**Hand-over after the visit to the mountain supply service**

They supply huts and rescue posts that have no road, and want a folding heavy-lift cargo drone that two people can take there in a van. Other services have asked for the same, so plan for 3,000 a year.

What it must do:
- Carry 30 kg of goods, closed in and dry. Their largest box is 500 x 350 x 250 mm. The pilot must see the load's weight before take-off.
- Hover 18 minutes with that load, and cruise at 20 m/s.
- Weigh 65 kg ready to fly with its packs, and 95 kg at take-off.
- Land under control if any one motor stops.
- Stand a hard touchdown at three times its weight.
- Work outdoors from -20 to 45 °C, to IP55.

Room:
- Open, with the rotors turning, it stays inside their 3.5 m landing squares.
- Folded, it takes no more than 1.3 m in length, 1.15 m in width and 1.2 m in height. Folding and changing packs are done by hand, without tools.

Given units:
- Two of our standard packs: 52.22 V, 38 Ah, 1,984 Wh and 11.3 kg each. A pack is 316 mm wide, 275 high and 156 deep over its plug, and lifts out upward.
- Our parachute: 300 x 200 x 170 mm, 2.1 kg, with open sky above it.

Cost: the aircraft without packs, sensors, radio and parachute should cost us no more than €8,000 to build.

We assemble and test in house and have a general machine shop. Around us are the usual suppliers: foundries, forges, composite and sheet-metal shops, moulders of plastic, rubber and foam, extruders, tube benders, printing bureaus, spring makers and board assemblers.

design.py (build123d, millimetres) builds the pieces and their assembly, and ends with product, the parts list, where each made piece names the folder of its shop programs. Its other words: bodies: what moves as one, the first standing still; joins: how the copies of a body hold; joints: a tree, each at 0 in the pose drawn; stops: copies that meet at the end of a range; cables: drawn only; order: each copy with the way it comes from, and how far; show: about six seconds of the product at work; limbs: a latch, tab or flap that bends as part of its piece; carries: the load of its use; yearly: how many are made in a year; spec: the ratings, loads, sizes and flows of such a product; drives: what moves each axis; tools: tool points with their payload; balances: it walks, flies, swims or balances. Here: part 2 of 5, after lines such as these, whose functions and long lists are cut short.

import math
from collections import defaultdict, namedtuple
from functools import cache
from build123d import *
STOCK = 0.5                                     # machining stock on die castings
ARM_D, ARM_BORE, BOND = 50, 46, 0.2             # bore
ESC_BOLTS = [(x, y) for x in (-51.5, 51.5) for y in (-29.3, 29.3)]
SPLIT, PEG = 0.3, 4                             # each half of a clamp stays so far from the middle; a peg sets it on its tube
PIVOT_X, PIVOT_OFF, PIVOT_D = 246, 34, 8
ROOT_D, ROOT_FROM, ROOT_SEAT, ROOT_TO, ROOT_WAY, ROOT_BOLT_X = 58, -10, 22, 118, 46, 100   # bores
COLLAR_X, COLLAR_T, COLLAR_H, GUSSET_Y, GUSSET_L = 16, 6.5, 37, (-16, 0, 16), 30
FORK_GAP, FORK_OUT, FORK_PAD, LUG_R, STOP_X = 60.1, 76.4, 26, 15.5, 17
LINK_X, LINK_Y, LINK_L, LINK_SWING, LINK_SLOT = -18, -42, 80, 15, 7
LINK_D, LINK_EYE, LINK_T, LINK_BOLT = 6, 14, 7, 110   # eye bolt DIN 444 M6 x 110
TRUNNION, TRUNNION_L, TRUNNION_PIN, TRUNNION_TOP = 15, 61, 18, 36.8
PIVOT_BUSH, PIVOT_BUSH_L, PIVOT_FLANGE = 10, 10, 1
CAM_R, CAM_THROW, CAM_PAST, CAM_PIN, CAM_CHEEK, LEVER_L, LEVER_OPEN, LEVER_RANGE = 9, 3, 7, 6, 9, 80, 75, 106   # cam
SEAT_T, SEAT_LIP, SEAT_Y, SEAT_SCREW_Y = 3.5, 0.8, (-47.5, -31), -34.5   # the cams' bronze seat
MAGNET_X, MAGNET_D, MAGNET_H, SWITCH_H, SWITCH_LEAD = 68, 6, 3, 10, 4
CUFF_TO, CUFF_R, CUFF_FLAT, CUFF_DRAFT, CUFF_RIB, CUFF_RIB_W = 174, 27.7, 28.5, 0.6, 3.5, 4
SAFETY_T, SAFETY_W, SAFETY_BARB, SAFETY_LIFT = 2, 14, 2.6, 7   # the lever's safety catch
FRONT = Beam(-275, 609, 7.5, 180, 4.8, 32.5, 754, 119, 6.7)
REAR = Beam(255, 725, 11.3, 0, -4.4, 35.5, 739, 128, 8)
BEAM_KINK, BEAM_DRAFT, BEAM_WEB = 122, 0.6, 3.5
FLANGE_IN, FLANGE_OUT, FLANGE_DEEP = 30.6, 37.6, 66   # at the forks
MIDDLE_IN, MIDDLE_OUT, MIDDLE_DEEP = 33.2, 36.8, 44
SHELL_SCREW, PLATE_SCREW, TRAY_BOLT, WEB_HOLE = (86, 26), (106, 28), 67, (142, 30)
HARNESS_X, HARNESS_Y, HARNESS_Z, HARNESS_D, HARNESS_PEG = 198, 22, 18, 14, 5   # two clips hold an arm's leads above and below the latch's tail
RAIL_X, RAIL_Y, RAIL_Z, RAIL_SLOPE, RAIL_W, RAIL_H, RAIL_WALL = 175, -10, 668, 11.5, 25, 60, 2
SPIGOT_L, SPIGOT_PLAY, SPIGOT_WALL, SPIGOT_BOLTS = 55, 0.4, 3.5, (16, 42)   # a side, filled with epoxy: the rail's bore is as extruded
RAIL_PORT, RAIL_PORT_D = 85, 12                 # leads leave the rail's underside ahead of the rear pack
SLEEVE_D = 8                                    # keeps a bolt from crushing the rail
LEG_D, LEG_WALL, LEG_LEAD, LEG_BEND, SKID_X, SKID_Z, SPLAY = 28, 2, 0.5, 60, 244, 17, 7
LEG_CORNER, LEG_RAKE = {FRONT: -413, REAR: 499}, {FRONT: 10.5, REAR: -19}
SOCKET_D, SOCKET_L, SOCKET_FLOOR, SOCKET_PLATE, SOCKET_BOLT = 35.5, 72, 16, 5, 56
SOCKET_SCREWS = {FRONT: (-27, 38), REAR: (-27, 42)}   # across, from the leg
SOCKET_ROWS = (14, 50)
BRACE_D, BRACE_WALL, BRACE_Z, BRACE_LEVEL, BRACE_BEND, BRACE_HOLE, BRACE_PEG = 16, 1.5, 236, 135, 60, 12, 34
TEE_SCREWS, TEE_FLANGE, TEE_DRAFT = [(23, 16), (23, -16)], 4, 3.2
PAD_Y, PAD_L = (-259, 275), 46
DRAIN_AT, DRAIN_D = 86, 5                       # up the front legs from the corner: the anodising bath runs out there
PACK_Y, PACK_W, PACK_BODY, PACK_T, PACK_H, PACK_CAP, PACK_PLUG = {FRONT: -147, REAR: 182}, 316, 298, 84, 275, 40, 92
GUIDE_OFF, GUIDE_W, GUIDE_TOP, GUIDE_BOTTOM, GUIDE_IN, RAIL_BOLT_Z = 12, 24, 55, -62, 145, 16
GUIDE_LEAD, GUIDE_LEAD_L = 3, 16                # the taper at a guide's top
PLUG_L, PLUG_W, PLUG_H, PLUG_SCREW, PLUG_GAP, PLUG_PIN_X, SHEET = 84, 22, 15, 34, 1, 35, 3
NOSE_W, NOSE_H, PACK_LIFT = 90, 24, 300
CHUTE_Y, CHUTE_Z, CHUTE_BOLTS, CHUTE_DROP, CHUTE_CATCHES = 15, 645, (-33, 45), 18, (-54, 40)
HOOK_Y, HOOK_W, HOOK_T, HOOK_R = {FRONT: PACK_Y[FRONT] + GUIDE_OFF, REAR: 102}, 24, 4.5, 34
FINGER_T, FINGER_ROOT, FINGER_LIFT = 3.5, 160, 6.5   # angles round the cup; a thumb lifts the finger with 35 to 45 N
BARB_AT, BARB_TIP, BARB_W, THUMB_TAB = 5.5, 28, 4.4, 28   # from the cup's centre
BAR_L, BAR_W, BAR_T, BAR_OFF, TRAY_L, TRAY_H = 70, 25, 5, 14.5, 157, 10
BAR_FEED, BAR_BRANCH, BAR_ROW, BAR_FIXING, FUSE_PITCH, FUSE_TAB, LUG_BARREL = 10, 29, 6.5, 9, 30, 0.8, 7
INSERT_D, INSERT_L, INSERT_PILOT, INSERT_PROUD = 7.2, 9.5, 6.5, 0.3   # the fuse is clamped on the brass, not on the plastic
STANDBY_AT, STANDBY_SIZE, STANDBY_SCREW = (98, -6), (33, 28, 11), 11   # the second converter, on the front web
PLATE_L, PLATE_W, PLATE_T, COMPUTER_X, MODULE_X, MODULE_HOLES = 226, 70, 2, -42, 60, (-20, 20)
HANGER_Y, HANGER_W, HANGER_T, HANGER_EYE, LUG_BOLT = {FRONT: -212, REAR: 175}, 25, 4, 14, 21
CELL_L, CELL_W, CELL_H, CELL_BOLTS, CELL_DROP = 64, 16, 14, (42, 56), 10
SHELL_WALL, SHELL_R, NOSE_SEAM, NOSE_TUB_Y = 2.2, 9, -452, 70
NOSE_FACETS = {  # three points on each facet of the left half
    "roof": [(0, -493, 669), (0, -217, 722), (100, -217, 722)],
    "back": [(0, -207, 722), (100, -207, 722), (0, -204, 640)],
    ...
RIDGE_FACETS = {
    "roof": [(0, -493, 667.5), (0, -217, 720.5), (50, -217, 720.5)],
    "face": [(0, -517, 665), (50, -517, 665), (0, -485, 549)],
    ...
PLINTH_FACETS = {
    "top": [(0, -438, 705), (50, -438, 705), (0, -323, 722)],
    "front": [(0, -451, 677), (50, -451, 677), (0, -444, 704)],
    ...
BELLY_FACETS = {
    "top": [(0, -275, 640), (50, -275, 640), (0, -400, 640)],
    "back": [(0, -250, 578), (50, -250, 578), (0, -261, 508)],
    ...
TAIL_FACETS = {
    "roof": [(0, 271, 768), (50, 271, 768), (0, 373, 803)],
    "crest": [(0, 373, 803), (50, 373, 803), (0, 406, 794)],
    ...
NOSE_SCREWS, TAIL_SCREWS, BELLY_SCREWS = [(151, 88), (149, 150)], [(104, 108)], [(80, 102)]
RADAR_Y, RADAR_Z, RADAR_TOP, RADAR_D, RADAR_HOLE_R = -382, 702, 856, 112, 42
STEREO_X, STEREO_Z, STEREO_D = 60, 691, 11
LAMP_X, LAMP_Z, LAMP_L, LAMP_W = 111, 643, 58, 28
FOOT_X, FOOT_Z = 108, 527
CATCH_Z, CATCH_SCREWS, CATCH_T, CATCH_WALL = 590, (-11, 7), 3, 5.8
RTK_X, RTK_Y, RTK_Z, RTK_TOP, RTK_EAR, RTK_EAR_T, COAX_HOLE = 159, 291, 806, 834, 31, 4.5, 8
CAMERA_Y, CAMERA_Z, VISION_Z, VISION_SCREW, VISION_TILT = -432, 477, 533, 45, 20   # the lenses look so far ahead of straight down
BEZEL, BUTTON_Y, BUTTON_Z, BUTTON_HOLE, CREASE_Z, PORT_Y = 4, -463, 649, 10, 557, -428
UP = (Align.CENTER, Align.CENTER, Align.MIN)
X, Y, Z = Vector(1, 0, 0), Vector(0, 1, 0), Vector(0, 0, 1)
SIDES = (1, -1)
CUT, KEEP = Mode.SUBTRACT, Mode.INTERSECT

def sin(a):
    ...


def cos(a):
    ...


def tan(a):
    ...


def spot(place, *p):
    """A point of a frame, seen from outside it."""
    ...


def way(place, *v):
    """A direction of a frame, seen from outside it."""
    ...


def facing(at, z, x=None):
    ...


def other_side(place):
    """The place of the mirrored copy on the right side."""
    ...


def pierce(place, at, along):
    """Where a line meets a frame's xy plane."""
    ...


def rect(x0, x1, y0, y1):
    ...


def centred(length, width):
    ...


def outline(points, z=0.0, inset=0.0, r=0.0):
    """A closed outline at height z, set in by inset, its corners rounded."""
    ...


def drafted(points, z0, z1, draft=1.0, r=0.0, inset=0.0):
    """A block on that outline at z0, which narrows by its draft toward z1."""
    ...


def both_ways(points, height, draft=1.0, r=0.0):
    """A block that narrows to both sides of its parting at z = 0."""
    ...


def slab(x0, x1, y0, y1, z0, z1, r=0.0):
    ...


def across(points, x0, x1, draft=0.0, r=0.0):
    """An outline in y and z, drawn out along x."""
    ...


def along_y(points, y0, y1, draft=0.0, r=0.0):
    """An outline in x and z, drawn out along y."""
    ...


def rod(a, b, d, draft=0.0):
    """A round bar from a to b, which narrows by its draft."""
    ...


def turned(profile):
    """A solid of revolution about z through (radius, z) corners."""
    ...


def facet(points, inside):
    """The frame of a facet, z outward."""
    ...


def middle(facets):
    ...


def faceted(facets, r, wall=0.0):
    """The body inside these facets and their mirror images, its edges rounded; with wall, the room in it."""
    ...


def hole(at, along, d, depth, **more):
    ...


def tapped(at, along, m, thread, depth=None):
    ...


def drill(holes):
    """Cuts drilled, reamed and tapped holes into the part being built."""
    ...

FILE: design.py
# ---------------------------------------------------------------- Arm root and latch
CAM_X = LINK_X + LINK_L
CAM_CENTRE = (-CAM_THROW * cos(CAM_PAST), -CAM_THROW * sin(CAM_PAST))   # from the lever's pin: past centre when shut
SEAT_X = CAM_X + CAM_CENTRE[0] - CAM_R - SEAT_T
LUG_FROM, LUG_TO, LUG_Y, SLOT_FLOOR = 38, SEAT_X + 3, LINK_Y - 8, LINK_Y + LINK_D / 2 + 1
ROOT_HOLES = [hole((0, PIVOT_OFF, ROOT_D / 2), -Z, PIVOT_BUSH - 0.2, ROOT_D + 2, ream=PIVOT_BUSH),
              hole((ROOT_BOLT_X, 0, ROOT_D / 2 + 1.5), -Z, 5.2, ROOT_D + 4), tapped((SEAT_X, SEAT_SCREW_Y, 0), -X, 3, 7.5)]


@cache
def cast_arm_root():
    r = ROOT_D / 2
    with BuildPart() as root:
        add(rod(X * ROOT_FROM, X * ROOT_TO, ROOT_D))
        add(both_ways(rect(ROOT_FROM, ROOT_TO + 1, -r - 2, r + 2), r + 2), mode=KEEP)
        add(both_ways(rect(COLLAR_X, COLLAR_X + COLLAR_T, -r - 3, r + 0.6), COLLAR_H))   # bears on the fork's edges
        add(both_ways(rect(-2.5, 2.5, 0, PIVOT_OFF), r - 0.4))
        add(both_ways(rect(ROOT_FROM + 0.2, COLLAR_X + 1, r - 4, r - 0.4), r - 0.4))
        slope = [(COLLAR_X, COLLAR_H - 0.5), (COLLAR_X + COLLAR_T, COLLAR_H - 0.5), (COLLAR_X + GUSSET_L, r + 1), (ROOT_TO, r + 1)]
        for y in GUSSET_Y:   # they back the collar, which takes the arm's bending moment
            add(both_ways(rect(COLLAR_X + 2, ROOT_TO - 30, y - 2.4, y + 2.4), COLLAR_H) & along_y(slope + [(x, -z) for x, z in slope[::-1]], -r, r))
        add(Pos(0, PIVOT_OFF) * both_ways([(-7.6, -7.6), (7.6, -7.6), (9, -3.4), (9, 3.8), (3.8, 9), (-3.8, 9), (-9, 3.8), (-9, -3.4)], r + STOCK))
        add(Pos(ROOT_BOLT_X, 0) * turned([(0, -r - 1.5), (6, -r - 1.5), (7, 0), (6, r + 1.5), (0, r + 1.5)]))
        add(both_ways([(LUG_FROM - 14, -r + 3), (LUG_FROM + 3, LUG_Y), (LUG_TO, LUG_Y), (LUG_TO, -r + 3)], CAM_CHEEK))
        for s in SIDES:
            add(drafted([(LUG_FROM - 6.5, -r - 0.8), (SEAT_X - 4, LUG_Y + 5), (SEAT_X - 4, -r - 0.8)], s * (CAM_CHEEK + 0.1), s * 1.5, 2, 1.6), mode=CUT)
        add(rod((SEAT_X - 2, SEAT_SCREW_Y, 0), (SEAT_X - 13, SEAT_SCREW_Y, 0), 6))   # for the seat's screw
        add(rod(X * ROOT_TO, X * (ROOT_TO - 3), ARM_D + 2.4, 30), mode=CUT)   # lead-in for the tube
        add(rod(X * (ROOT_TO + 0.1), X * (ROOT_SEAT + STOCK), ARM_D + BOND - 0.6, 0.55), mode=CUT)
        add(rod(X * (ROOT_SEAT + 1), X * (ROOT_FROM - 1), ROOT_WAY + 1, 0.6), mode=CUT)
        for s in SIDES:
            add(rod((0, PIVOT_OFF, s * (r + STOCK)), (0, PIVOT_OFF, 0), PIVOT_BUSH - 1, 1), mode=CUT)
    return root.part


@cache
def make_arm_root():
    with BuildPart() as root:
        add(cast_arm_root())
        add(rod(X * ROOT_SEAT, X * (ROOT_TO + 1), ARM_D + BOND), mode=CUT)
        add(slab(LUG_FROM - 12, LUG_TO + 2, LUG_Y - 1, SLOT_FLOOR, -LINK_SLOT / 2, LINK_SLOT / 2), mode=CUT)   # for the link
        add(slab(SEAT_X, LUG_TO + 2, LUG_Y - 1, SEAT_Y[1], -CAM_CHEEK - 1, CAM_CHEEK + 1), mode=CUT)   # for the cams' seat
        add([slab(-10, 10, PIVOT_OFF - 10, PIVOT_OFF + 10, s * ROOT_D / 2, s * (ROOT_D / 2 + 1)) for s in SIDES], mode=CUT)   # for the bushes' flanges
        drill(ROOT_HOLES)
    return root.part


SEAT_PLAN = [(SEAT_Y[1], CAM_CHEEK), (SEAT_Y[0], CAM_CHEEK), (SEAT_Y[0], LINK_SLOT / 2), (SLOT_FLOOR, LINK_SLOT / 2)]
SEAT_PLAN += [(y, -z) for y, z in SEAT_PLAN[::-1]]
SEAT_HOLE = 3.2


@cache
def make_cam_seat():
    """Oiled bronze under both cams, astride the link; a lip keeps the shut cams on it, and a screw between them keeps it on its step. z runs along the arm."""
    y = LINK_Y + CAM_CENTRE[1]
    with BuildPart() as seat:
        add(drafted(SEAT_PLAN, 0, SEAT_T + SEAT_LIP, 0, 0.5))
        add([rod((y, -10, SEAT_T + CAM_R), (y, 10, SEAT_T + CAM_R), 2 * CAM_R), slab(y, 0, -10, 10, SEAT_T, SEAT_T + 2)], mode=CUT)
        with Locations((SEAT_SCREW_Y, 0, SEAT_T)):
            Hole(SEAT_HOLE / 2)
    return seat.part


SAFETY_X = CAM_X + LEVER_L + 0.6
CUFF_PARTING, SAFETY_Y, SWITCH_X = SAFETY_X + SAFETY_T / 2, LINK_Y - 9.3, CAM_X + MAGNET_X
CUFF_HOLES = [hole((SWITCH_X, -CUFF_FLAT, 0), Y, SWITCH_LEAD, 5)]


def cuff_radius(x):
    return CUFF_R - abs(x - CUFF_PARTING) * tan(CUFF_DRAFT)


@cache
def moulded_arm_cuff():
    """A sleeve on the tube. Its sprung tongue snaps over the shut lever's end; the hook catches one of its two ribs when the arm is folded."""
    x, y, bore = SAFETY_X, SAFETY_Y, ARM_D + BOND
    tongue = [(x - 1, 1 - CUFF_R), (x, -31), (x, y), (x - SAFETY_BARB, y), (x - SAFETY_BARB, y - 0.7), (CUFF_PARTING, y - 7), (x + 9, y - 6.8), (x + 9, y - 4.8),
              (x + SAFETY_T, y - 4), (x + SAFETY_T, -31), (x + SAFETY_T + 1, 1 - CUFF_R)]
    with BuildPart() as cuff:
        add(drafted(tongue, -SAFETY_W, SAFETY_W, 0))
        add(Pos(CUFF_PARTING, 0) * Plane.YZ.location * both_ways(rect(-70, 0, -SAFETY_W / 2, SAFETY_W / 2), 20), mode=KEEP)
        for end in (ROOT_TO, CUFF_TO):
            add(rod(X * CUFF_PARTING, X * end, 2 * CUFF_R, CUFF_DRAFT))
            add(across(centred(CUFF_RIB_W, 2 * (CUFF_R + CUFF_RIB)), CUFF_PARTING, end, CUFF_DRAFT))
        add(across(rect(-CUFF_FLAT - (CUFF_PARTING - SWITCH_X) * tan(CUFF_DRAFT), -20, -6, 6), CUFF_PARTING, ROOT_TO, CUFF_DRAFT))   # for the switch
        add([rod(X * CUFF_PARTING, X * end, bore, -CUFF_DRAFT) for end in (ROOT_TO, CUFF_TO)], mode=CUT)
    return cuff.part


@cache
def make_arm_cuff():
    with BuildPart() as cuff:
        add(moulded_arm_cuff())
        drill(CUFF_HOLES)
    return cuff.part


LEVER_HOLES = [hole((0, 0, CAM_CHEEK), -Z, CAM_PIN - 0.2, 2 * CAM_CHEEK + 2, ream=CAM_PIN - 0.04)]
LEVER_PARTING = CAM_CENTRE[1]


@cache
def cast_latch_lever():
    """Two cams and a spade handle; a rib under the handle stops on the root, past centre, and a magnet in it tells the switch."""
    y, back, stop = LEVER_PARTING, -8.5, -ROOT_D / 2 - LINK_Y
    with BuildPart() as lever:
        add(rod((*CAM_CENTRE, -12), (*CAM_CENTRE, 12), 2 * CAM_R))
        add(drafted([(CAM_CENTRE[0], y - CAM_R + 0.3), (16, back), (16, y), (CAM_CENTRE[0], y + CAM_R - 0.3)], -12, 12, 0))
        add(Pos(0, y) * Rot(90, 0, 0) * both_ways(rect(-20, 50, -CAM_CHEEK, CAM_CHEEK), 12), mode=KEEP)
        for s in SIDES:
            add(along_y(rect(-20, 50, -LINK_T / 2 - 0.3, LINK_T / 2 + 0.3), y, y + 12 * s, -1), mode=CUT)
        handle = [(13, -CAM_CHEEK + 0.2), (34, -CAM_CHEEK + 0.2), (50, -16), (LEVER_L, -16), (LEVER_L, 16), (50, 16), (34, CAM_CHEEK - 0.2), (13, CAM_CHEEK - 0.2)]
        add(along_y(handle, y, back - 0.5, 2, 3))
        add(along_y([(38, -8), (50.5, -13.3), (LEVER_L - 2.7, -13.3), (LEVER_L - 2.7, 13.3), (50.5, 13.3), (38, 8)], y, back + 2.2, 3, 2), mode=CUT)
        add(along_y(rect(17, 25, -5.5, 5.5), y, back + 2.2, 3), mode=CUT)
        add(along_y(rect(28, 33, -4, 4), y, stop, 3))
        add(rod((MAGNET_X, y, 0), (MAGNET_X, back + 2, 0), MAGNET_D + 3.6, -3))
        add(rod((MAGNET_X, y, 0), (MAGNET_X, y - MAGNET_H, 0), MAGNET_D + 0.3, 2), mode=CUT)
    return lever.part


@cache
def make_latch_lever():
    with BuildPart() as lever:
        add(cast_latch_lever())
        drill(LEVER_HOLES)
    return lever.part


TRUNNION_HOLES = [hole((TRUNNION / 2, 0, 0), -X, LINK_D + 0.2, TRUNNION + 1),
                  *[hole((0, 0, s * TRUNNION_L / 2), Z * -s, PIVOT_D - 0.2, 14, ream=PIVOT_D + 0.05) for s in SIDES]]


@cache
def make_latch_trunnion():
    """It rocks on two pins in the fork; the latch's eye bolt passes through it."""
    with BuildPart() as trunnion:
        Box(TRUNNION, TRUNNION, TRUNNION_L)
        drill(TRUNNION_HOLES)
    return trunnion.part


# ---------------------------------------------------------------- Frame
def beam_place(beam):
    return Pos(0, beam.y, beam.z) * Rot(-beam.lean, 0, 0) * Rot(0, 0, beam.turn)


def fork(beam):
    """The frame of a crossbeam's +x end, on the pivot."""
    return Pos(PIVOT_X, 0, 0) * Rot(0, beam.kink, 0)


def root_on(beam, side=1):
    """The open arm's root on a crossbeam's +x or -x end."""
    swing = Rot(0, 0, beam.angle) * Rot(180, 0, 0) if side > 0 else Rot(0, 0, 180 - beam.angle)
    return Pos(side * PIVOT_X, 0, 0) * Rot(0, side * beam.kink, 0) * swing * Pos(0, -PIVOT_OFF, 0)


def mid_z(beam):
    """The height of a crossbeam's straight middle."""
    return (PIVOT_X - BEAM_KINK) * tan(beam.kink)


def hand(beam):
    """The side of the aircraft that a crossbeam's +x end lies on."""
    return round(cos(beam.turn))


def rail_place(side):
    return Pos(side * RAIL_X, RAIL_Y, RAIL_Z) * Rot(RAIL_SLOPE, 0, 0)


def rail_z(y):
    return RAIL_Z + (y - RAIL_Y) * tan(RAIL_SLOPE)


def rail_end(beam):
    """Where the rail's axis meets a crossbeam's web, and the rail's direction toward the middle, both in the crossbeam's frame."""
    inside = beam_place(beam).inverse() * rail_place(hand(beam))
    run = way(inside, Y) * -hand(beam)
    return pierce(Rot(90, 0, 0), inside.position, run), run


def spigot_bolts(beam):
    """Their middles lie on the middle line of the tapering spigot."""
    at, run = rail_end(beam)
    return [at + run * d - Z * (run.Z * d / 2) for d in SPIGOT_BOLTS]


def hoop_place(side):
    """The hoop's plane: x along the aircraft, y up the legs."""
    return facing((side * SKID_X, 0, SKID_Z), (cos(SPLAY), 0, side * sin(SPLAY)), Y)


def leg_line(beam, side):
    hoop = hoop_place(side)
    return spot(hoop, LEG_CORNER[beam], 0, 0), way(hoop, sin(LEG_RAKE[beam]), cos(LEG_RAKE[beam]), 0)


def on_leg(beam, side, z):
    corner, up = leg_line(beam, side)
    return corner + up * ((z - SKID_Z) / up.Z)


def clip_place(beam, side, z):
    """A cable clip on a leg, its eye away from the case."""
    up = leg_line(beam, side)[1]
    return facing(on_leg(beam, side, z), up, (Y - up * up.Y) * hand(beam))


def socket_seat(beam):
    """The outer face of the lower flange at the +x end, in the crossbeam's frame."""
    return fork(beam) * Pos(0, 0, -FLANGE_OUT) * Rot(BEAM_DRAFT, 0, 0)


def socket_on(beam):
    """The leg socket at the +x end, z up the leg, in the crossbeam's frame."""
    inside = beam_place(beam).inverse()
    corner, up = leg_line(beam, hand(beam))
    up, out = way(inside, up), way(socket_seat(beam), X)
    return facing(pierce(socket_seat(beam), spot(inside, corner), up), up, out - up * up.dot(out))


def socket_screws(beam):
    leg = spot(socket_seat(beam).inverse(), socket_on(beam).position)
    return [(round(leg.X) + x, y) for x in SOCKET_SCREWS[beam] for y in SOCKET_ROWS]


def rtk_seat():
    """The upper flange of the rear crossbeam's left end."""
    return beam_place(REAR) * fork(REAR) * Pos(0, 0, FLANGE_OUT) * Rot(-BEAM_DRAFT, 0, 0)


def rtk_place():
    """The left antenna post: upright, its foot sloping down toward +y."""
    n = way(rtk_seat(), Z)
    return facing(pierce(rtk_seat(), (RTK_X, RTK_Y, 0), Z), Z, n.cross(Z))


def flange_seat(beam, side):
    """The outer face of the middle's upper or lower flange."""
    return Pos(0, 0, mid_z(beam) + side * MIDDLE_OUT) * Rot(-side * BEAM_DRAFT, 0, 0)


def beam_holes(beam):
    end, inside = fork(beam), beam_place(beam).inverse()
    pin = spot(root_on(beam), LINK_X, LINK_Y, 0)
    half = [hole(spot(end, 0, 0, FORK_OUT / 2), way(end, -Z), PIVOT_D - 0.2, FORK_OUT + 2, ream=PIVOT_D + 0.03),
            hole(pin + way(end, Z) * FLANGE_OUT, way(end, -Z), PIVOT_D - 0.2, 2 * FLANGE_OUT + 2, ream=PIVOT_D - 0.04),
            hole((TRAY_BOLT, 0, mid_z(beam)), Y, 4.5, BEAM_WEB + 1),
            *[hole(p + X * RAIL_W / 2, -X, SLEEVE_D + 0.1, RAIL_W) for p in spigot_bolts(beam)],
            *[tapped(spot(socket_seat(beam), x, y, 0), way(socket_seat(beam), Z), 4, 9, 10) for x, y in socket_screws(beam)],
            *[tapped(pierce(flange_seat(beam, s), (*SHELL_SCREW, 0), Z), Z * -s, 4, 9, 10) for s in SIDES],
            *[tapped((PLATE_SCREW[0], MIDDLE_DEEP, mid_z(beam) + s * PLATE_SCREW[1]), -Y, 4, 10) for s in SIDES],
            *[hole(spot(end, HARNESS_X - PIVOT_X, 0, s * HARNESS_Z), Y, HARNESS_PEG, BEAM_WEB + 2.5) for s in SIDES]]
    if beam is REAR:
        half += [tapped(spot(inside * rtk_place(), s * RTK_EAR, 0, 0), way(inside * rtk_seat(), -Z), 4, 9, 10) for s in SIDES]
        half.append(hole((inside * rtk_place()).position, way(inside * rtk_seat(), -Z), COAX_HOLE, 9))
    flip = lambda v: [-v[0], v[1], v[2]]
    standby = [hole((STANDBY_AT[0] + s * STANDBY_SCREW, 0, mid_z(beam) + STANDBY_AT[1]), Y, 4.5, BEAM_WEB + 1) for s in SIDES if beam is FRONT]
    return half + [{**h, "at": flip(h["at"]), "along": flip(h["along"])} for h in half] + standby


def flanges(plan, inner, outer):
    """Two flanges on that outline, drafted both ways from the web."""
    wedge = [(y, z + s * abs(y) * tan(BEAM_DRAFT)) for z, s in ((inner, 1), (outer, -1)) for y in (-30, 0, 80)[::s]]
    return [(plan & across([(y, s * z) for y, z in wedge], -200, 200)).solid() for s in SIDES]


def spigot_profile(beam):
    """Seen along x: one edge lies against the rail's wall, the other draws along the pull."""
    at, run = rail_end(beam)
    half, rise = (RAIL_H / 2 - RAIL_WALL - SPIGOT_PLAY) / abs(run.Y), math.copysign(1, run.Z)
    tip = run.Y * SPIGOT_L
    return [(0, at.Z - rise * half), (tip, at.Z - rise * half + run.Z * SPIGOT_L), (tip, at.Z + rise * (half + tip * tan(1))), (0, at.Z + rise * half)]


SPIGOT_W = RAIL_W - 2 * (RAIL_WALL + SPIGOT_PLAY)


@cache
def cast_beam(beam):
    """A channel that opens toward +y, with a fork at each end and two spigots for the rails."""
    end, z, kink = fork(beam), mid_z(beam), BEAM_KINK - PIVOT_X
    stop = [spot(end.inverse() * root_on(beam), STOP_X, y, 0) for y in (PIVOT_OFF - 8, -40)]
    corner = stop[0] + (stop[1] - stop[0]) * ((FLANGE_DEEP - stop[0].Y) / (stop[1].Y - stop[0].Y))
    plan = [(kink - 8, 0), (-46, 0), (-3, 0.5 - LUG_R), (LUG_R - 1, 0), (stop[0].X, stop[0].Y), (corner.X, FLANGE_DEEP), (kink + 6, FLANGE_DEEP), (kink - 6, MIDDLE_DEEP - 2)]
    profile = spigot_profile(beam)
    tip, (low, high), (tip_low, tip_high) = profile[1][0], sorted((profile[0][1], profile[3][1])), sorted((profile[1][1], profile[2][1]))
    section = lambda y, z0, z1, half: Plane.XZ * outline(rect(RAIL_X - half, RAIL_X + half, z0, z1), -y)
    with BuildPart() as half:
        add([end * f for f in flanges(drafted(plan, -40, 40, 0).fuse(rod(Z * -40, Z * 40, 2 * LUG_R)), FLANGE_IN, FLANGE_OUT)])
        add(root_on(beam) * both_ways(rect(COLLAR_X, COLLAR_X + 10, -60, PIVOT_OFF + 5), 45), mode=CUT)   # the edges lie flat on the root's collar
        add([end * f for f in flanges(rod(Z * -40, Z * 40, FORK_PAD), FORK_GAP / 2 - STOCK, FORK_OUT / 2 + STOCK)])
        add([Pos(0, 0, z) * f for f in flanges(slab(0, BEAM_KINK, 0, MIDDLE_DEEP, -40, 40), MIDDLE_IN, MIDDLE_OUT)])
        add(slab(0, BEAM_KINK, 0, BEAM_WEB, z - MIDDLE_IN - 1, z + MIDDLE_IN + 1))
        add(end * along_y(rect(kink - 3, -21, -FLANGE_IN - 2, FLANGE_IN + 2), 0, BEAM_WEB + 1.5, 3))
        for s in SIDES:
            add(along_y(rect(SHELL_SCREW[0] - 6, SHELL_SCREW[0] + 6, *sorted((z + s * 29.3, z + s * 35))), 1, SHELL_SCREW[1] + 7, 1))
            add(along_y(rect(PLATE_SCREW[0] - 5, PLATE_SCREW[0] + 5, *sorted((z + s * (PLATE_SCREW[1] - 5), z + s * 35.5))), 1, MIDDLE_DEEP, 1, 1.5))
            add(rod((PLATE_SCREW[0], MIDDLE_DEEP, z + s * PLATE_SCREW[1]), (PLATE_SCREW[0], MIDDLE_DEEP - 9, z + s * PLATE_SCREW[1]), 3, 1.5), mode=CUT)
        for x in (RAIL_X - SPIGOT_W / 2, RAIL_X + SPIGOT_W / 2):
            add(along_y(rect(x - 2, x + 2, low - 3, high + 3), 1, 9, 2))
        nose = [a + (b - a) * (1 + 3 / tip) for a, b in ((low, tip_low), (high, tip_high))]   # the last 3 lead into the rail
        add(Solid.make_loft([section(0, low, high, SPIGOT_W / 2 + 0.9), section(tip + 3, *nose, SPIGOT_W / 2 + 0.3), section(tip, tip_low + 1, tip_high - 1, SPIGOT_W / 2 - 1)], ruled=True))
        bore = SPIGOT_W / 2 - SPIGOT_WALL
        add(Solid.make_loft([section(BEAM_WEB + 2, low + SPIGOT_WALL - 0.2, high - SPIGOT_WALL + 0.2, bore + 0.7), section(0, low + SPIGOT_WALL, high - SPIGOT_WALL, bore + 0.6),
                             section(tip, tip_low + SPIGOT_WALL, tip_high - SPIGOT_WALL, bore)], ruled=True), mode=CUT)
        add(rod((WEB_HOLE[0], BEAM_WEB + 2, z), (WEB_HOLE[0], -1, z), WEB_HOLE[1], 3), mode=CUT)
        mirror(about=Plane.YZ)
    return half.part


@cache
def crossbeam(beam):
    with BuildPart() as part:
        add(cast_beam(beam))
        for s in SIDES:
            end, r = Pos(s * PIVOT_X, 0, 0) * Rot(0, s * beam.kink, 0), FORK_PAD / 2 + 0.5
            add([end * slab(-r, r, -r, r, z0, z1) for z0, z1 in ((-FORK_GAP / 2, FORK_GAP / 2), (FORK_OUT / 2, 42), (-42, -FORK_OUT / 2))], mode=CUT)
            add([slab(x - 1, x + 1, -SPIGOT_L - 1, 0, -45, 45) for x in (s * RAIL_X + k * (SPIGOT_W / 2 + 1) for k in SIDES)], mode=CUT)
        drill(beam_holes(beam))
    return part.part


def make_front_crossbeam():
    return crossbeam(FRONT)


def make_rear_crossbeam():
    return crossbeam(REAR)


def inward(beam):
    """From a crossbeam toward the middle of the aircraft, along y."""
    return -hand(beam)


def rail_station(y):
    return (y - RAIL_Y) / cos(RAIL_SLOPE)


def rail_bolts():
    """The bolts across a rail, as (y, z) in the aircraft."""
    upright = lambda y: [(y, rail_z(y) + s * RAIL_BOLT_Z) for s in SIDES]
    return {"spigot": [tuple(spot(beam_place(b), p))[1:] for b in (FRONT, REAR) for p in spigot_bolts(b)],
            "front guide": upright(HOOK_Y[FRONT]), "rear guide": upright(PACK_Y[REAR] - GUIDE_OFF), "rear hook": upright(HOOK_Y[REAR]),
            "parachute": [(y, rail_z(y) - CHUTE_DROP) for y in CHUTE_BOLTS]}


def cell_station(beam):
    """Along the rail, where a load cell's eye lies over its hanger."""
    return round(rail_station(HANGER_Y[beam]) - (RAIL_H / 2 + CELL_DROP) * tan(RAIL_SLOPE))


RAIL_ENDS = [spot(rail_place(1).inverse() * beam_place(b), hand(b) * RAIL_X, *tuple(rail_end(b)[0])[1:]).Y for b in (FRONT, REAR)]
RAIL_MITRES = [RAIL_SLOPE + b.lean for b in (FRONT, REAR)]
CELL_SCREWS = [cell_station(b) + inward(b) * d for b in (FRONT, REAR) for d in CELL_BOLTS]
SLEEVES = [p for bolts in rail_bolts().values() for p in bolts]
RAIL_HOLES = [*[hole(spot(rail_place(1).inverse(), RAIL_X + RAIL_W / 2, y, z), -X, 5.5, RAIL_W + 1) for y, z in SLEEVES],
              *[hole(spot(rail_place(1).inverse(), RAIL_X + RAIL_W / 2, y, z), -X, SLEEVE_D + 0.1, RAIL_WALL + 1) for y, z in SLEEVES],
              *[hole((0, y, -RAIL_H / 2), Z, 5.5, RAIL_WALL + 1) for y in CELL_SCREWS], *[hole((0, y, RAIL_H / 2), -Z, 10, RAIL_WALL + 1) for y in CELL_SCREWS],
              hole((0, RAIL_PORT, -RAIL_H / 2), Z, RAIL_PORT_D, RAIL_WALL + 1)]


@cache
def make_side_rail():
    with BuildPart() as rail:
        add(along_y(centred(RAIL_W, RAIL_H), RAIL_ENDS[0] - 20, RAIL_ENDS[1] + 20))
        add(along_y(centred(RAIL_W - 2 * RAIL_WALL, RAIL_H - 2 * RAIL_WALL), RAIL_ENDS[0] - 21, RAIL_ENDS[1] + 21), mode=CUT)
        add(across([(y + s * z * tan(m), s * z) for y, m, z in zip(RAIL_ENDS, RAIL_MITRES, (40, -40)) for s in SIDES], -20, 20), mode=KEEP)
        drill(RAIL_HOLES)
    return rail.part


# ---------------------------------------------------------------- Landing gear
def socket_face(beam):
    """The seat on the crossbeam, in the socket's frame."""
    return socket_on(beam).inverse() * socket_seat(beam)


def socket_bolt_way(beam):
    """Square to the hoop's plane, in the socket's frame."""
    return way((beam_place(beam) * socket_on(beam)).inverse() * hoop_place(hand(beam)), Z)


def socket_holes(beam, side=1):
    face, n = socket_face(beam), socket_bolt_way(beam)
    holes = [hole(spot(face, x, y, 0), way(face, -Z), 4.5, SOCKET_PLATE + 1) for x, y in socket_screws(beam)]
    holes.append(hole(n * (SOCKET_D / 2 + 1) - Z * SOCKET_BOLT, -n, 5.2, SOCKET_D + 3))
    return [{**h, **{k: [side * h[k][0], *h[k][1:]] for k in ("at", "along")}} for h in holes]


def socket_plan(beam):
    (x0, _), *_, (x1, y1) = socket_screws(beam)
    return rect(x0 - 6.5, x1 + 6.5, 0, y1 + 8)

@cache
def cast_socket(beam, side=1):
    """A cup on a sloping flange, with a gusset toward the tail of the aircraft."""
    face, plan = socket_face(beam), socket_plan(beam)
    down = Z * (-SOCKET_PLATE / way(face, Z).Z)
    with BuildPart() as socket:
        add(rod(Z * -SOCKET_L, Z * 14, SOCKET_D - 0.5, -1))
        reach = spot(face, spot(face.inverse(), 0, 0, 0).X, plan[0][1] + 1 if beam is FRONT else plan[2][1] - 1, 0)
        add(facing((0, 0, 0), Z, (reach.X, reach.Y, 0)) * drafted(rect(0, math.hypot(reach.X, reach.Y), -2, 2), 30, -SOCKET_L + 10, 0.7)
            & facing((0, 0, 0), Z, (reach.X, reach.Y, 0)) * along_y([(0, 30), (40, 30), (math.hypot(reach.X, reach.Y) - 1, reach.Z - 3), (SOCKET_D / 2 - 2, -SOCKET_L + 12), (0, -SOCKET_L + 12)], -5, 5))
        add(face * slab(-300, 300, -300, 300, 0, 100), mode=CUT)
        add(Solid.make_loft([face * outline(plan, 0, 0, 5), Pos(down) * face * outline(plan, 0, 0.1, 5)], ruled=True))
        add(rod(Z * -SOCKET_L, Z * (-SOCKET_FLOOR - STOCK), LEG_D - 0.4, 1), mode=CUT)
        add(rod(Z * -SOCKET_L, Z * (3 - SOCKET_L), LEG_D + 2.2, 30), mode=CUT)   # lead-in for the leg
        add(rod(Z * (-SOCKET_FLOOR - 1), Z * 20, LEG_D - 3.5, 1), mode=CUT)
        if side < 0:
            mirror(about=Plane.YZ, mode=Mode.REPLACE)
    return socket.part


@cache
def leg_socket(beam, side):
    with BuildPart() as socket:
        add(cast_socket(beam, side))
        add(rod(Z * (-SOCKET_L - 1), Z * -SOCKET_FLOOR, LEG_D + BOND), mode=CUT)
        drill(socket_holes(beam, side))
    return socket.part


def leg_length(beam):
    """From the hoop's corner to the floor of the socket."""
    return (spot(beam_place(beam), socket_on(beam).position) - leg_line(beam, hand(beam))[0]).length - SOCKET_FLOOR


def leg_point(beam, length):
    return Vector(LEG_CORNER[beam] + length * sin(LEG_RAKE[beam]), length * cos(LEG_RAKE[beam]))


HOOP_HOLES = [hole(leg_point(b, leg_length(b) + SOCKET_FLOOR - SOCKET_BOLT) + Z * LEG_D / 2, -Z, 5.2, LEG_D + 1) for b in (FRONT, REAR)]
for b in (FRONT, REAR):   # for the tees' pegs
    square = Vector(cos(LEG_RAKE[b]), -sin(LEG_RAKE[b]))
    HOOP_HOLES.append(hole(spot(hoop_place(1).inverse(), on_leg(b, 1, BRACE_Z)) + square * LEG_D / 2, -square, PEG + 0.2, LEG_D + 1))
DRAIN_WAY = Vector(-cos(LEG_RAKE[FRONT]), sin(LEG_RAKE[FRONT]))
DRAIN = facing(leg_point(FRONT, DRAIN_AT) + DRAIN_WAY * LEG_D / 2, DRAIN_WAY)
HOOP_HOLES.append(hole(DRAIN.position, -DRAIN_WAY, DRAIN_D, LEG_D / 4))
HOOP_CORNERS = [leg_point(FRONT, leg_length(FRONT)), leg_point(FRONT, 0), leg_point(REAR, 0), leg_point(REAR, leg_length(REAR))]


def bent_tube(corners, radius, d, wall):
    with BuildPart() as tube:
        with BuildLine() as path:
            FilletPolyline(*corners, radius=radius)
        with BuildSketch(Plane(origin=corners[0], z_dir=corners[1] - corners[0])):
            Circle(d / 2)
            Circle(d / 2 - wall, mode=CUT)
        sweep(path=path.wire())
    return tube.part


@cache
def make_landing_hoop():
    with BuildPart() as hoop:
        add(bent_tube(HOOP_CORNERS, LEG_BEND, LEG_D, LEG_WALL))
        chamfer([e for e in hoop.edges().filter_by(GeomType.CIRCLE) if e.radius > LEG_D / 2 - 0.1 and e.arc_center.Y > LEG_BEND * 3], LEG_LEAD)
        drill(HOOP_HOLES)
    return hoop.part


BRACE_X = on_leg(FRONT, 1, BRACE_Z).X
BRACE_SAG = (BRACE_X - BRACE_LEVEL) * tan(SPLAY)
BRACE_END = Vector(BRACE_X, 0, BRACE_SAG) - Vector(cos(SPLAY), 0, sin(SPLAY)) * (LEG_D / 2 + 0.4)
BRACE_CORNERS = [Vector(-BRACE_END.X, 0, BRACE_END.Z), X * -BRACE_LEVEL, X * BRACE_LEVEL, BRACE_END]


def brace_holes(beam):
    """Two for what hangs from it, and one at each end for the pegs of the tee."""
    holes = [hole((s * BRACE_HOLE, 0, BRACE_D / 2), -Z, 4.2, BRACE_D + 1) for s in SIDES]
    for s in SIDES:
        out = way(hoop_place(s), Z) * s
        peg = out.cross(leg_line(beam, s)[1])
        holes.append(hole(Vector(s * BRACE_X, 0, BRACE_SAG) - out * BRACE_PEG + peg * BRACE_D / 2, -peg, PEG + 0.2, BRACE_D + 1))
    return holes


@cache
def leg_brace(beam):
    with BuildPart() as brace:
        add(bent_tube(BRACE_CORNERS, BRACE_BEND, BRACE_D, BRACE_WALL))
        drill(brace_holes(beam))
    return brace.part


TEE_PLAN = [(-17.5, -28), (19, -28), (30, -20), (44, -11.5), (56, -11.5)]
TEE_PLAN += [(x, -y) for x, y in TEE_PLAN[::-1]]


@cache
def make_brace_tee():
    """Half of a tee: the leg lies along y, the brace along x."""
    with BuildPart() as tee:
        add([rod(Y * -30, Y * 30, LEG_D + 6), rod(X * 0, X * 60, BRACE_D + 6), slab(-30, 60, -30, 30, 0, TEE_FLANGE)])
        add(drafted(TEE_PLAN, SPLIT, 20, TEE_DRAFT), mode=KEEP)
        add([rod(Y * -30, Y * 30, LEG_D), rod(X * 0, X * 60, BRACE_D)], mode=CUT)
        add([rod((x, 0, d / 2 + 1), (x, 0, d / 2 - wall), PEG, 1) for x, d, wall in ((0, LEG_D, LEG_WALL), (BRACE_PEG, BRACE_D, BRACE_WALL))])
        with Locations(*TEE_SCREWS):
            add(rod(Z * SPLIT, Z * TEE_FLANGE, 4.6, 1), mode=CUT)
    return tee.part


@cache
def make_skid_pad():
    with BuildPart() as pad:
        add(turned([(LEG_D / 2, 0), (SKID_Z - 1.5, 0), (SKID_Z, 2), (SKID_Z, 19), (SKID_Z - 0.5, 21), (SKID_Z - 0.5, PAD_L - 21), (SKID_Z, PAD_L - 19), (SKID_Z, PAD_L - 2), (SKID_Z - 1.5, PAD_L), (LEG_D / 2, PAD_L)]))
    return pad.part


# ---------------------------------------------------------------- Pack bays and arm hooks
GUIDE_FACE = RAIL_X - RAIL_W / 2 - GUIDE_IN     # z of the face on the rail; y is up


@cache
def make_pack_guide():
    """A rib that runs in the groove of a pack's side and carries its cap; its top tapers to find the groove."""
    half = [(GUIDE_W / 2, GUIDE_BOTTOM), (GUIDE_W / 2, GUIDE_TOP - GUIDE_LEAD_L), (GUIDE_W / 2 - GUIDE_LEAD, GUIDE_TOP)]
    plan = half + [(-x, y) for x, y in half[::-1]]
    ramp = across([(GUIDE_TOP - 2 * GUIDE_LEAD_L, -GUIDE_LEAD), (GUIDE_TOP, GUIDE_LEAD), (GUIDE_TOP, -GUIDE_LEAD)], -GUIDE_W, GUIDE_W)
    with BuildPart() as guide:
        add(drafted(plan, GUIDE_FACE, 0, 0.6, 2) - ramp)
        add(drafted(plan, GUIDE_FACE, 2.5, 0.6, 2, 2.5) - Pos(0, 0, 2.5) * ramp, mode=CUT)
        add([drafted(rect(-GUIDE_W / 2 + 1, GUIDE_W / 2 - 1, y - 1, y + 1), 1, GUIDE_FACE - 1, 0.6) for y in (34, -41)])
        with Locations((0, RAIL_BOLT_Z), (0, -RAIL_BOLT_Z)):
            add(rod(Z * 1, Z * GUIDE_FACE, 15, 0.6))
            add(rod(Z * 0, Z * (GUIDE_FACE - 4), 10.4, 0.6), mode=CUT)
            add(rod(Z * 0, Z * GUIDE_FACE, 5.5), mode=CUT)
    return guide.part


CHUTE_SPAN, MOUNT_T = (CHUTE_BOLTS[1] - CHUTE_BOLTS[0]) / cos(RAIL_SLOPE), 4


@cache
def make_parachute_mount():
    """Two cleats and their link, on the outside of a rail; x runs along it."""
    cleat = [(-14, 8), (-14, -8), (-10, -23), (10, -23), (14, -8), (14, 8)]
    with BuildPart() as mount:
        add(drafted(centred(CHUTE_SPAN - 26, 6), 0, 3, 2))
        with Locations((-CHUTE_SPAN / 2, 0), (CHUTE_SPAN / 2, 0)):
            add([drafted(cleat, 0, MOUNT_T, 2, 3), rod((0, -15, 1), (0, -15, MOUNT_T + 3), 10, 2)])
            add([rod(Z * 0, Z * MOUNT_T, 5.5), rod((0, -15, MOUNT_T + 3), (0, -15, 0), 5.2, 1)], mode=CUT)
    return mount.part


def folded_arm(beam):
    """The left arm's root when folded, in the aircraft."""
    return beam_place(beam) * root_on(beam, hand(beam)) * Pos(0, PIVOT_OFF, 0) * Rot(0, 0, beam.fold) * Pos(0, -PIVOT_OFF, 0)


def hook_holes():
    return [hole((0, s * RAIL_BOLT_Z, 0), X, 5.5, HOOK_T + 1) for s in SIDES]


def hook_cup(beam, way_up=1):
    """The folded arm's axis in its hook, x out from the rail and y away from it: a point and a direction."""
    arm, y = folded_arm(beam), HOOK_Y[beam]
    at, run = pierce(Pos(0, y, 0) * Rot(90, 0, 0), arm.position, way(arm, X)), way(arm, X)
    return Vector(at.X - RAIL_X - RAIL_W / 2, hand(beam) * (at.Z - rail_z(y))), Vector(run.X, hand(beam) * run.Z, way_up * run.Y)


@cache
def moulded_hook(beam):
    """x out from the rail, y up: a ribbed cup whose finger passes under the folded front arm, or over the rear one; its square barb drops behind the cuff's rib."""
    # where the folded arm comes to lie
    s, (centre, _) = hand(beam), hook_cup(beam)
    on = lambda r, a: centre + Vector(cos(a), sin(a)) * r
    band = lambda points, half: both_ways([(p.X, s * p.Y) for p in map(Vector, points)], half, 0.6)
    outer, knee, lip = HOOK_R + FINGER_T, Vector(26, 1), centre + Vector(THUMB_TAB, HOOK_R + 2)
    arm = folded_arm(beam)
    r = cuff_radius((HOOK_Y[beam] - arm.position.Y) / way(arm, X).Y)
    back, top, low = Vector(2.5, 50), on(HOOK_R + 2, FINGER_ROOT + 7), on(HOOK_R + 2, 208)
    with BuildPart() as hook:
        add(Pos(centre.X, s * centre.Y) * turned([(HOOK_R, 0), (HOOK_R + 0.13, -HOOK_W / 2), (outer - 0.13, -HOOK_W / 2), (outer, 0), (outer - 0.13, HOOK_W / 2), (HOOK_R + 0.13, HOOK_W / 2)]))
        add(band([centre, on(55, 215), on(55, 170), on(55, 125), on(55, 82)], HOOK_W), mode=KEEP)
        add(band([on(HOOK_R + 0.1, 85), lip, lip + Y * 3.2, on(outer - 0.1, 85)], HOOK_W / 2))
        add(band(rect(0, HOOK_T, -24, 53), HOOK_W / 2))
        for a, b in ((back, top), (Vector(2.5, 0), knee + X), (knee, low), (knee, Vector(24, 27)), (Vector(2.5, 26), Vector(25, 26)), (Vector(24, 26), (back + top) / 2)):
            n = Z.cross(b - a).normalized() * 1.6
            add(band([a - n, b - n, b + n, a + n], HOOK_W / 2 - 1))
        add(band([back, (2.5, 26), (24, 26), knee, low, on(HOOK_R + 2, 180), top], 1.5))
        add(band([on(HOOK_R + 1, 172), on(r - 1, 175), on(r - 1, 185), on(HOOK_R + 1, 188)], 2))   # the arm stops on this pad
        add(band([centre + Vector(p) for p in ((BARB_AT, HOOK_R + 1), (BARB_AT, BARB_TIP), (BARB_AT + 3, BARB_TIP), (BARB_AT + 17, HOOK_R + 2.5))], BARB_W / 2))
        for k in SIDES:   # the tube crosses a left and a right hook at opposite slants
            at, run = (Vector(v.X, s * v.Y, v.Z) for v in hook_cup(beam, k))
            add(rod(at - run * 30, at + run * 30, 2 * r + 0.02), mode=CUT)
    return hook.part


@cache
def arm_hook(beam):
    with BuildPart() as hook:
        add(moulded_hook(beam))
        drill(hook_holes())
    return hook.part


def pack_place(beam):
    """Under the pack's cap, in its middle; the plug points to +y, toward the crossbeam."""
    return Pos(0, PACK_Y[beam], rail_z(PACK_Y[beam] + inward(beam) * GUIDE_OFF) + GUIDE_TOP) * Rot(0, 0, beam.turn)


def shelf(beam):
    """The top of the shelf for a pack's socket, in the crossbeam's frame."""
    return beam_place(beam).inverse() * pack_place(beam) * Pos(0, PACK_PLUG, PACK_CAP - NOSE_H - PLUG_GAP - PLUG_H)


def bracket_bend(beam):
    """A socket bracket: the y of its upright's face inside the bend, the height of that face's corner, the shelf's way, and its reach."""
    top, out = shelf(beam), hand(beam)
    y, run = -SHEET * (out < 0), way(top, Y) * out
    corner = pierce(Pos(0, y, 0) * Rot(90, 0, 0), spot(top, 0, 0, -SHEET), run)
    return y, corner.Z, run, (top.position - corner).dot(run) + PLUG_W / 2


BRACKET_W, BRACKET_FOOT, SHELF_W = 2 * TRAY_BOLT + 18, 12, PLUG_L + 4


@cache
def socket_bracket(beam):
    y, z, run, reach = bracket_bend(beam)
    foot, normal = Vector(0, y, mid_z(beam) - BRACKET_FOOT), way(shelf(beam), Z)
    angle = math.degrees(math.acos(run.Z))
    back, out = SHEET * tan(angle / 2), Y * hand(beam)
    centre = Vector(0, y, z - back) + out * SHEET
    inner, outer = ([foot - out * (r - SHEET), centre - out * r, centre + (normal - out).normalized() * r, centre + normal * r, Vector(0, y, z) + run * reach + normal * (r - SHEET)] for r in (SHEET, 2 * SHEET))
    edges = [Edge.make_line(inner[0], outer[0]), Edge.make_line(inner[-1], outer[-1])]
    for p in (inner, outer):
        edges += [Edge.make_line(*p[:2]), Edge.make_three_point_arc(*p[1:4]), Edge.make_line(*p[3:])]
    with BuildPart() as bracket:
        extrude(Face(Wire(edges)), BRACKET_W / 2, both=True)
        for s in SIDES:
            add(along_y([(s * SHELF_W / 2, 150), (s * SHELF_W / 2, foot.Z + 40), (s * BRACKET_W / 2, foot.Z + 22), (s * BRACKET_W, foot.Z + 22), (s * BRACKET_W, 150)], -70, 70), mode=CUT)
            add([rod((s * TRAY_BOLT, -5, mid_z(beam)), (s * TRAY_BOLT, 5, mid_z(beam)), 4.5), shelf(beam) * rod((s * PLUG_SCREW, 0, -3), (s * PLUG_SCREW, 0, 1), 4.5)], mode=CUT)
    return bracket.part


BAR_FEEDS, BAR_FIXINGS = [(s * BAR_FEED, 0) for s in SIDES], [(0, s * BAR_FIXING) for s in SIDES]
BAR_BRANCHES = [(s * BAR_BRANCH, k * BAR_ROW) for s in SIDES for k in SIDES]
BAR_HOLES = [*[tapped((x, y, BAR_T), -Z, 5, BAR_T + 2, BAR_T + 3) for x, y in BAR_FEEDS + BAR_BRANCHES], *[hole((x, y, BAR_T), -Z, 3.4, BAR_T + 1) for x, y in BAR_FIXINGS]]


@cache
def make_busbar():
    with BuildPart() as bar:
        Box(BAR_L, BAR_W, BAR_T, align=UP)
        drill(BAR_HOLES)
    return bar.part


TRAY_PLAN, BAR_TOP = centred(TRAY_L, 2 * BAR_OFF + BAR_W + 7), TRAY_H + BAR_T
FUSE_POSTS = [(x + math.copysign(FUSE_PITCH, x), y - BAR_OFF) for x, y in BAR_BRANCHES]   # the far ends of the plus bar's fuses


@cache
def make_busbar_tray():
    with BuildPart() as tray:
        add(drafted(TRAY_PLAN, 0, BAR_TOP + 3, 1, 3))
        add(drafted(TRAY_PLAN, 2, BAR_TOP + 3, -1, 3, 2.6), mode=CUT)
        add(drafted(centred(TRAY_L + 10, 2 * BAR_OFF + BAR_W - 4), TRAY_H, BAR_TOP + 4, -1), mode=CUT)   # the leads leave at both ends
        add(drafted(centred(2 * TRAY_BOLT - 10, 2), 1, BAR_TOP + 7, 0.6))   # the barrier between the poles
        for s in SIDES:
            add([rod((x, s * BAR_OFF + y, 1), (x, s * BAR_OFF + y, TRAY_H), 6.4, 1) for x, y in BAR_FIXINGS])
            add([rod((x, s * BAR_OFF + y, TRAY_H), (x, s * BAR_OFF + y, 1.2), 2.4, 0.6) for x, y in BAR_FIXINGS], mode=CUT)
            add([drafted(rect(x - 0.8, x + 0.8, s * BAR_OFF - 11, s * BAR_OFF + 11), 1, TRAY_H, 0.6) for x in (-20, 20)])
            add(rod((s * TRAY_BOLT, 0, 0), (s * TRAY_BOLT, 0, 3), 4.5), mode=CUT)
            for y, width in ((0, 2 * BAR_ROW - LUG_BARREL), *[(k * (BAR_ROW + LUG_BARREL / 2 + 2.4), 4.8) for k in SIDES]):   # a comb keeps the fused lugs from turning
                add(Pos(s * (TRAY_L / 2 - 6), y - BAR_OFF) * drafted(centred(2.4, width), 1, BAR_TOP + 6, 0.6))
        with Locations(*FUSE_POSTS):
            add(rod(Z * 1, Z * (BAR_TOP - INSERT_PROUD), 11.8, 0.6))
            add(rod(Z * BAR_TOP, Z * 2, INSERT_PILOT, 0.6), mode=CUT)
    return tray.part


PLATE_HOLES = [*[(s * PLATE_SCREW[0], k * PLATE_SCREW[1]) for s in SIDES for k in SIDES], *[(COMPUTER_X + x, y) for x, y in ESC_BOLTS], *[(MODULE_X, y) for y in MODULE_HOLES]]


@cache
def make_avionics_plate():
    with BuildPart() as plate:
        add(drafted(centred(PLATE_L, PLATE_W), 0, PLATE_T, 0, 4))
        with Locations(*PLATE_HOLES):
            Hole(2.25)
    return plate.part


# ---------------------------------------------------------------- Nose and tail, in their crossbeam's frame
NOSE, TAIL = beam_place(FRONT).inverse(), beam_place(REAR).inverse()   # the aircraft's frame, seen from there


@cache
def nose_skin(wall=0.0, plinth=True):
    skin = faceted(NOSE_FACETS, SHELL_R, wall).fuse(faceted(RIDGE_FACETS, 6, wall), *[faceted(PLINTH_FACETS, 7, wall)] * plinth)
    return (NOSE * skin).solid()


@cache
def tail_skin(wall=0.0):
    return TAIL * faceted(TAIL_FACETS, SHELL_R, wall)


@cache
def belly_skin(wall=0.0):
    return NOSE * faceted(BELLY_FACETS, 12, wall)


def on_facet(facets, name, at, along):
    """The frame of a facet where a line meets it, x level."""
    plane = facet(facets[name], middle(facets))
    n = way(plane, Z)
    return facing(pierce(plane, at, along), n, Z.cross(n) if abs(n.Z) < 0.9 else X - n * n.X)


def well(x, y, seat, top, outer):
    """The outside or the inside of a screw well, from the boss's face at seat out past the skin at top."""
    s, place = math.copysign(1, top - seat), Pos(x, y) * Rot(0, 0, 180 * (x < 0))
    if outer:
        return [place * rod(Z * seat, Z * top, 12.4, -0.8)]
    return [place * rod(Z * (seat + 2.5 * s), Z * top, 8.4, -0.8), place * rod(Z * (seat - 2 * s), Z * (seat + 3 * s), 4.5)]


def shell_seat(beam, side):
    """Where a well's floor bears on the middle's upper or lower flange."""
    return mid_z(beam) + side * (MIDDLE_OUT - (SHELL_SCREW[1] - 6.2) * tan(BEAM_DRAFT))


def both(points):
    return [(s * x, y) for x, y in points for s in SIDES]


def behind_seam():
    return NOSE * slab(-300, 300, NOSE_SEAM, 0, 400, 900)


def before_beam():
    return across([(NOSE_TUB_Y + 2, 0), (300, 0), (300, -200), (NOSE_TUB_Y + 14, -200)], -300, 300)


def tub_bosses(points, outer):
    """Bosses in a lower shell, under the upper one's wells: their outside, or their pilot holes and the cores from below."""
    if outer:
        return [r for x, y in both(points) for r in (rod((x, y, 0), (x, y, -12), 8, -0.6), *well(x, y, -11, -140, True))]
    return [r for x, y in both(points) for r in (rod((x, y, 0), (x, y, -14), 3.2, 0.6), well(x, y, -11, -140, False)[0])]


RADAR_SEAT = NOSE * Pos(0, RADAR_Y, RADAR_Z)
RADAR_HOLES = [(RADAR_HOLE_R * cos(a), RADAR_HOLE_R * sin(a)) for a in (45, 135, 225, 315)]
STEREO = [NOSE * on_facet(PLINTH_FACETS, "front", (s * STEREO_X, 0, STEREO_Z), Y) for s in SIDES]
PORT = on_facet(PLINTH_FACETS, "side", (0, PORT_Y, STEREO_Z + 2), X)   # the still air in the nose is the barometer's
STEREO_HOLES = [hole(p.position, way(p, -Z), d, SHELL_WALL + 1) for spots, d in ((STEREO, STEREO_D), ((NOSE * PORT, NOSE * other_side(PORT)), 3)) for p in spots]


def upright(place, d, z0, z1, draft=0.0):
    """A round along the shell's pull, through a frame's origin."""
    return rod(place.position + Z * z0, place.position + Z * z1, d, draft)


@cache
def moulded_nose_top():
    over = mid_z(FRONT) + FLANGE_OUT + 2
    with BuildPart() as top:
        add([w for x, y in both([SHELL_SCREW]) for w in well(x, y, shell_seat(FRONT, 1), 125, True)] + [w for x, y in both(NOSE_SCREWS) for w in well(x, y, 0, 90, True)])
        add(upright(RADAR_SEAT, RADAR_D + 4 + 2 * SHELL_WALL, -15, 30, -1) & RADAR_SEAT * slab(-80, 80, -80, 80, -3, 60))
        add(nose_skin(SHELL_WALL / 2), mode=KEEP)
        add(nose_skin() - nose_skin(SHELL_WALL))
        add(behind_seam() & slab(-300, 300, -100, 300, 0, 200), mode=KEEP)
        add(upright(RADAR_SEAT, RADAR_D + 4, -15, 40, -1) & RADAR_SEAT * slab(-80, 80, -80, 80, 0, 60), mode=CUT)
        add([upright(RADAR_SEAT * Pos(x, y, 0), 5, -6, 3) for x, y in RADAR_HOLES] + [upright(RADAR_SEAT, 30, -8, 6)], mode=CUT)
        add([w for x, y in both([SHELL_SCREW]) for w in well(x, y, shell_seat(FRONT, 1), 125, False)] + [w for x, y in both(NOSE_SCREWS) for w in well(x, y, 0, 90, False)], mode=CUT)
        for s in SIDES:   # the skirt steps up over the crossbeam and the rail
            add(across([(NOSE_TUB_Y + 2, -1), (NOSE_TUB_Y, over), (0, over), (-90, over + 90 * tan(RAIL_MITRES[0])), (-90, -1)], s * 100, s * 200), mode=CUT)
        add(slab(-100, 100, -90, -20, -1, over + 25), mode=CUT)
        add(drafted(rect(-53, 53, -120, spot(NOSE, 0, -274, 712).Y + 1), 0, 160, 0.8), mode=CUT)   # for the pack's plug and its lock
    return top.part


@cache
def make_nose_top():
    with BuildPart() as top:
        add(moulded_nose_top())
        drill(STEREO_HOLES)
    return top.part


def catch_place(side):
    """A side catch, on the lower corner facet at the seam; x points aft."""
    left = NOSE * on_facet(NOSE_FACETS, "lower corner", (0, NOSE_SEAM, CATCH_Z), X)
    return left if side > 0 else other_side(left) * Rot(0, 0, 180)


def catch_screw(side, k):
    return catch_place(side) * Pos(CATCH_SCREWS[k], 0, 0)


FLOOR = NOSE * on_facet(NOSE_FACETS, "floor", (0, NOSE_SEAM, 0), Z)   # under the nose, z downward
FEET = [NOSE * Pos(s * FOOT_X, NOSE_SEAM, FOOT_Z + 5) for s in SIDES]
TUB_HOLES = [*[hole(catch_screw(s, 1).position, way(catch_place(s), -Z), 2.4, CATCH_WALL + 2) for s in SIDES], *[hole(f.position, way(f, Y), 3.2, 12) for f in FEET]]


def belly_screw(x, y):
    """On the outside of the tub's floor."""
    return pierce(FLOOR, (x, y, 0), Z)


def lining(x):
    """The layer in which the wall is thickened for a catch's screws, on the side where x lies."""
    return nose_skin(SHELL_WALL / 2, False) & catch_place(-x) * slab(-60, 60, -120, 120, -CATCH_WALL, 1)


@cache
def moulded_nose_tub():
    with BuildPart() as tub:
        add(nose_skin(0, False) - nose_skin(SHELL_WALL, False))
        tabs = [drafted(rect(f.position.X - 7, f.position.X + 7, f.position.Y - 3.8, f.position.Y + 5), f.position.Z + 5.5, -140, -0.6) for f in FEET]
        tabs += [drafted(rect(f.position.X + s * 2.5 - 0.9, f.position.X + s * 2.5 + 0.9, f.position.Y - 11.5, f.position.Y), f.position.Z + 4.5, -140, -0.6) for f in FEET for s in SIDES]   # the screw cuts on between two ribs
        add([w & nose_skin(SHELL_WALL / 2, False) for w in tub_bosses(NOSE_SCREWS, True) + tabs])
        for p in (spot(catch_screw(s, 1), 0, 0, -4) for s in SIDES):
            add(drafted(rect(*sorted((p.X * 0.94, p.X * 1.3)), p.Y - 4.5, p.Y + 4.5), 1, -90, -0.6) & lining(p.X))
        add([rod(belly_screw(x, y) + Z * 1.2, belly_screw(x, y) + Z * 11, 8, 1) for x, y in both(BELLY_SCREWS)])
        add(behind_seam() & before_beam(), mode=KEEP)
        add(tub_bosses(NOSE_SCREWS, False) + [rod(belly_screw(x, y) + Z * 11, belly_screw(x, y) - Z, 3.3, 0.6) for x, y in both(BELLY_SCREWS)], mode=CUT)
        add(upright(FLOOR * Pos(0, -62, 0), 16, -4, 7), mode=CUT)
    return tub.part


@cache
def make_nose_tub():
    with BuildPart() as tub:
        add(moulded_nose_tub())
        drill(TUB_HOLES)
    return tub.part


def cheek_place(side, x, z):
    left = on_facet(NOSE_FACETS, "cheek", (x, 0, z), Y)
    return left if side > 0 else other_side(left)


def lamp_place(side):
    return cheek_place(side, LAMP_X, LAMP_Z)


CATCH_HOLES = [hole(spot(NOSE.inverse(), catch_screw(s, 0).position), way(NOSE.inverse() * catch_place(s), -Z), 2.4, CATCH_WALL + 2) for s in SIDES]
CHIN = on_facet(RIDGE_FACETS, "chin", (0, 0, VISION_Z), Y)   # y runs up the slope
BUTTON = on_facet(NOSE_FACETS, "upper corner", (0, BUTTON_Y, BUTTON_Z), X)
COVER_HOLES = CATCH_HOLES + [hole(p.position, way(p, -Z), d, SHELL_WALL + 1) for p, d in ((CHIN, 9), *[(CHIN * Pos(s * VISION_SCREW, 0, 0), 3.4) for s in SIDES], (BUTTON, BUTTON_HOLE), (other_side(BUTTON), BUTTON_HOLE))]


@cache
def moulded_nose_cover():
    """In the aircraft's frame; it draws forward."""
    skin = lambda wall: NOSE.inverse() * nose_skin(wall, False)
    feet = [rect(s * FOOT_X - 20, s * FOOT_X + 20, FOOT_Z - 13, FOOT_Z + 21) for s in SIDES]
    with BuildPart() as cover:
        add([skin(0), *[along_y(foot, NOSE_SEAM + 2, NOSE_SEAM - 25, 11, 9) for foot in feet]])   # two knuckles at the lower edge hide the screws
        for s in SIDES:   # a bezel round each lamp, and a crease over each knuckle
            rim = centred(LAMP_L + 2 * BEZEL + 3, LAMP_W + 2 * BEZEL + 3)
            add(lamp_place(s) * (drafted(rim, -1.5, 2.5, 24, 17) - drafted(centred(LAMP_L + 0.4, LAMP_W + 0.4), 0, 3, -24, 13)))
            add(cheek_place(s, FOOT_X, CREASE_Z) * drafted(centred(46, 7), -1, 1.5, 35, 3))
        add([skin(SHELL_WALL), *[Plane.XZ * drafted(foot, -NOSE_SEAM - 2, 25 - SHELL_WALL - NOSE_SEAM, 11, 9, SHELL_WALL) for foot in feet]], mode=CUT)
        for x, _, z in (Vector(h["at"]) + Vector(h["along"]) * 4 for h in CATCH_HOLES):
            add(along_y(rect(*sorted((x * 0.94, x * 1.3)), z - 4, z + 4), NOSE_SEAM + 2, NOSE_SEAM - 50, -0.6) & NOSE.inverse() * lining(-x))
        for s in SIDES:
            x, z = s * FOOT_X, FOOT_Z + 5
            add(rod((x, NOSE_SEAM + 2, z), (x, NOSE_SEAM - 24, z), 12.4, -0.8))
            add([rod((x, NOSE_SEAM - 2.5, z), (x, NOSE_SEAM - 26, z), 8.4, -0.8), rod((x, NOSE_SEAM + 3, z), (x, NOSE_SEAM - 4, z), 4.5)], mode=CUT)
            add(along_y(rect(s * LAMP_X - 22, s * LAMP_X + 22, LAMP_Z - 10, LAMP_Z + 11), -530, -486, 0.6, 8), mode=CUT)
        add(slab(-300, 300, NOSE_SEAM, 0, 400, 900), mode=CUT)
    return cover.part


@cache
def make_nose_cover():
    with BuildPart() as cover:
        add(moulded_nose_cover())
        drill(COVER_HOLES)
    return cover.part


@cache
def make_nose_catch():
    """Bridges the seam and holds the cover shut."""
    plan = rect(-20, 28, -22, 22)
    with BuildPart() as catch:
        add(drafted(plan, 0, 14, 10, 5))
        add(drafted(plan, 0, 12, 10, 5, 2), mode=CUT)
        with Locations(*[(x, 0) for x in CATCH_SCREWS]):
            add(rod(Z * 0, Z * 13, 9.4, -1))
            add([rod(Z * CATCH_T, Z * 15, 6, -1), rod(Z * 0, Z * 4, 3.2)], mode=CUT)
    return catch.part


BELLY_RIM = shell_seat(FRONT, -1) - 1.5
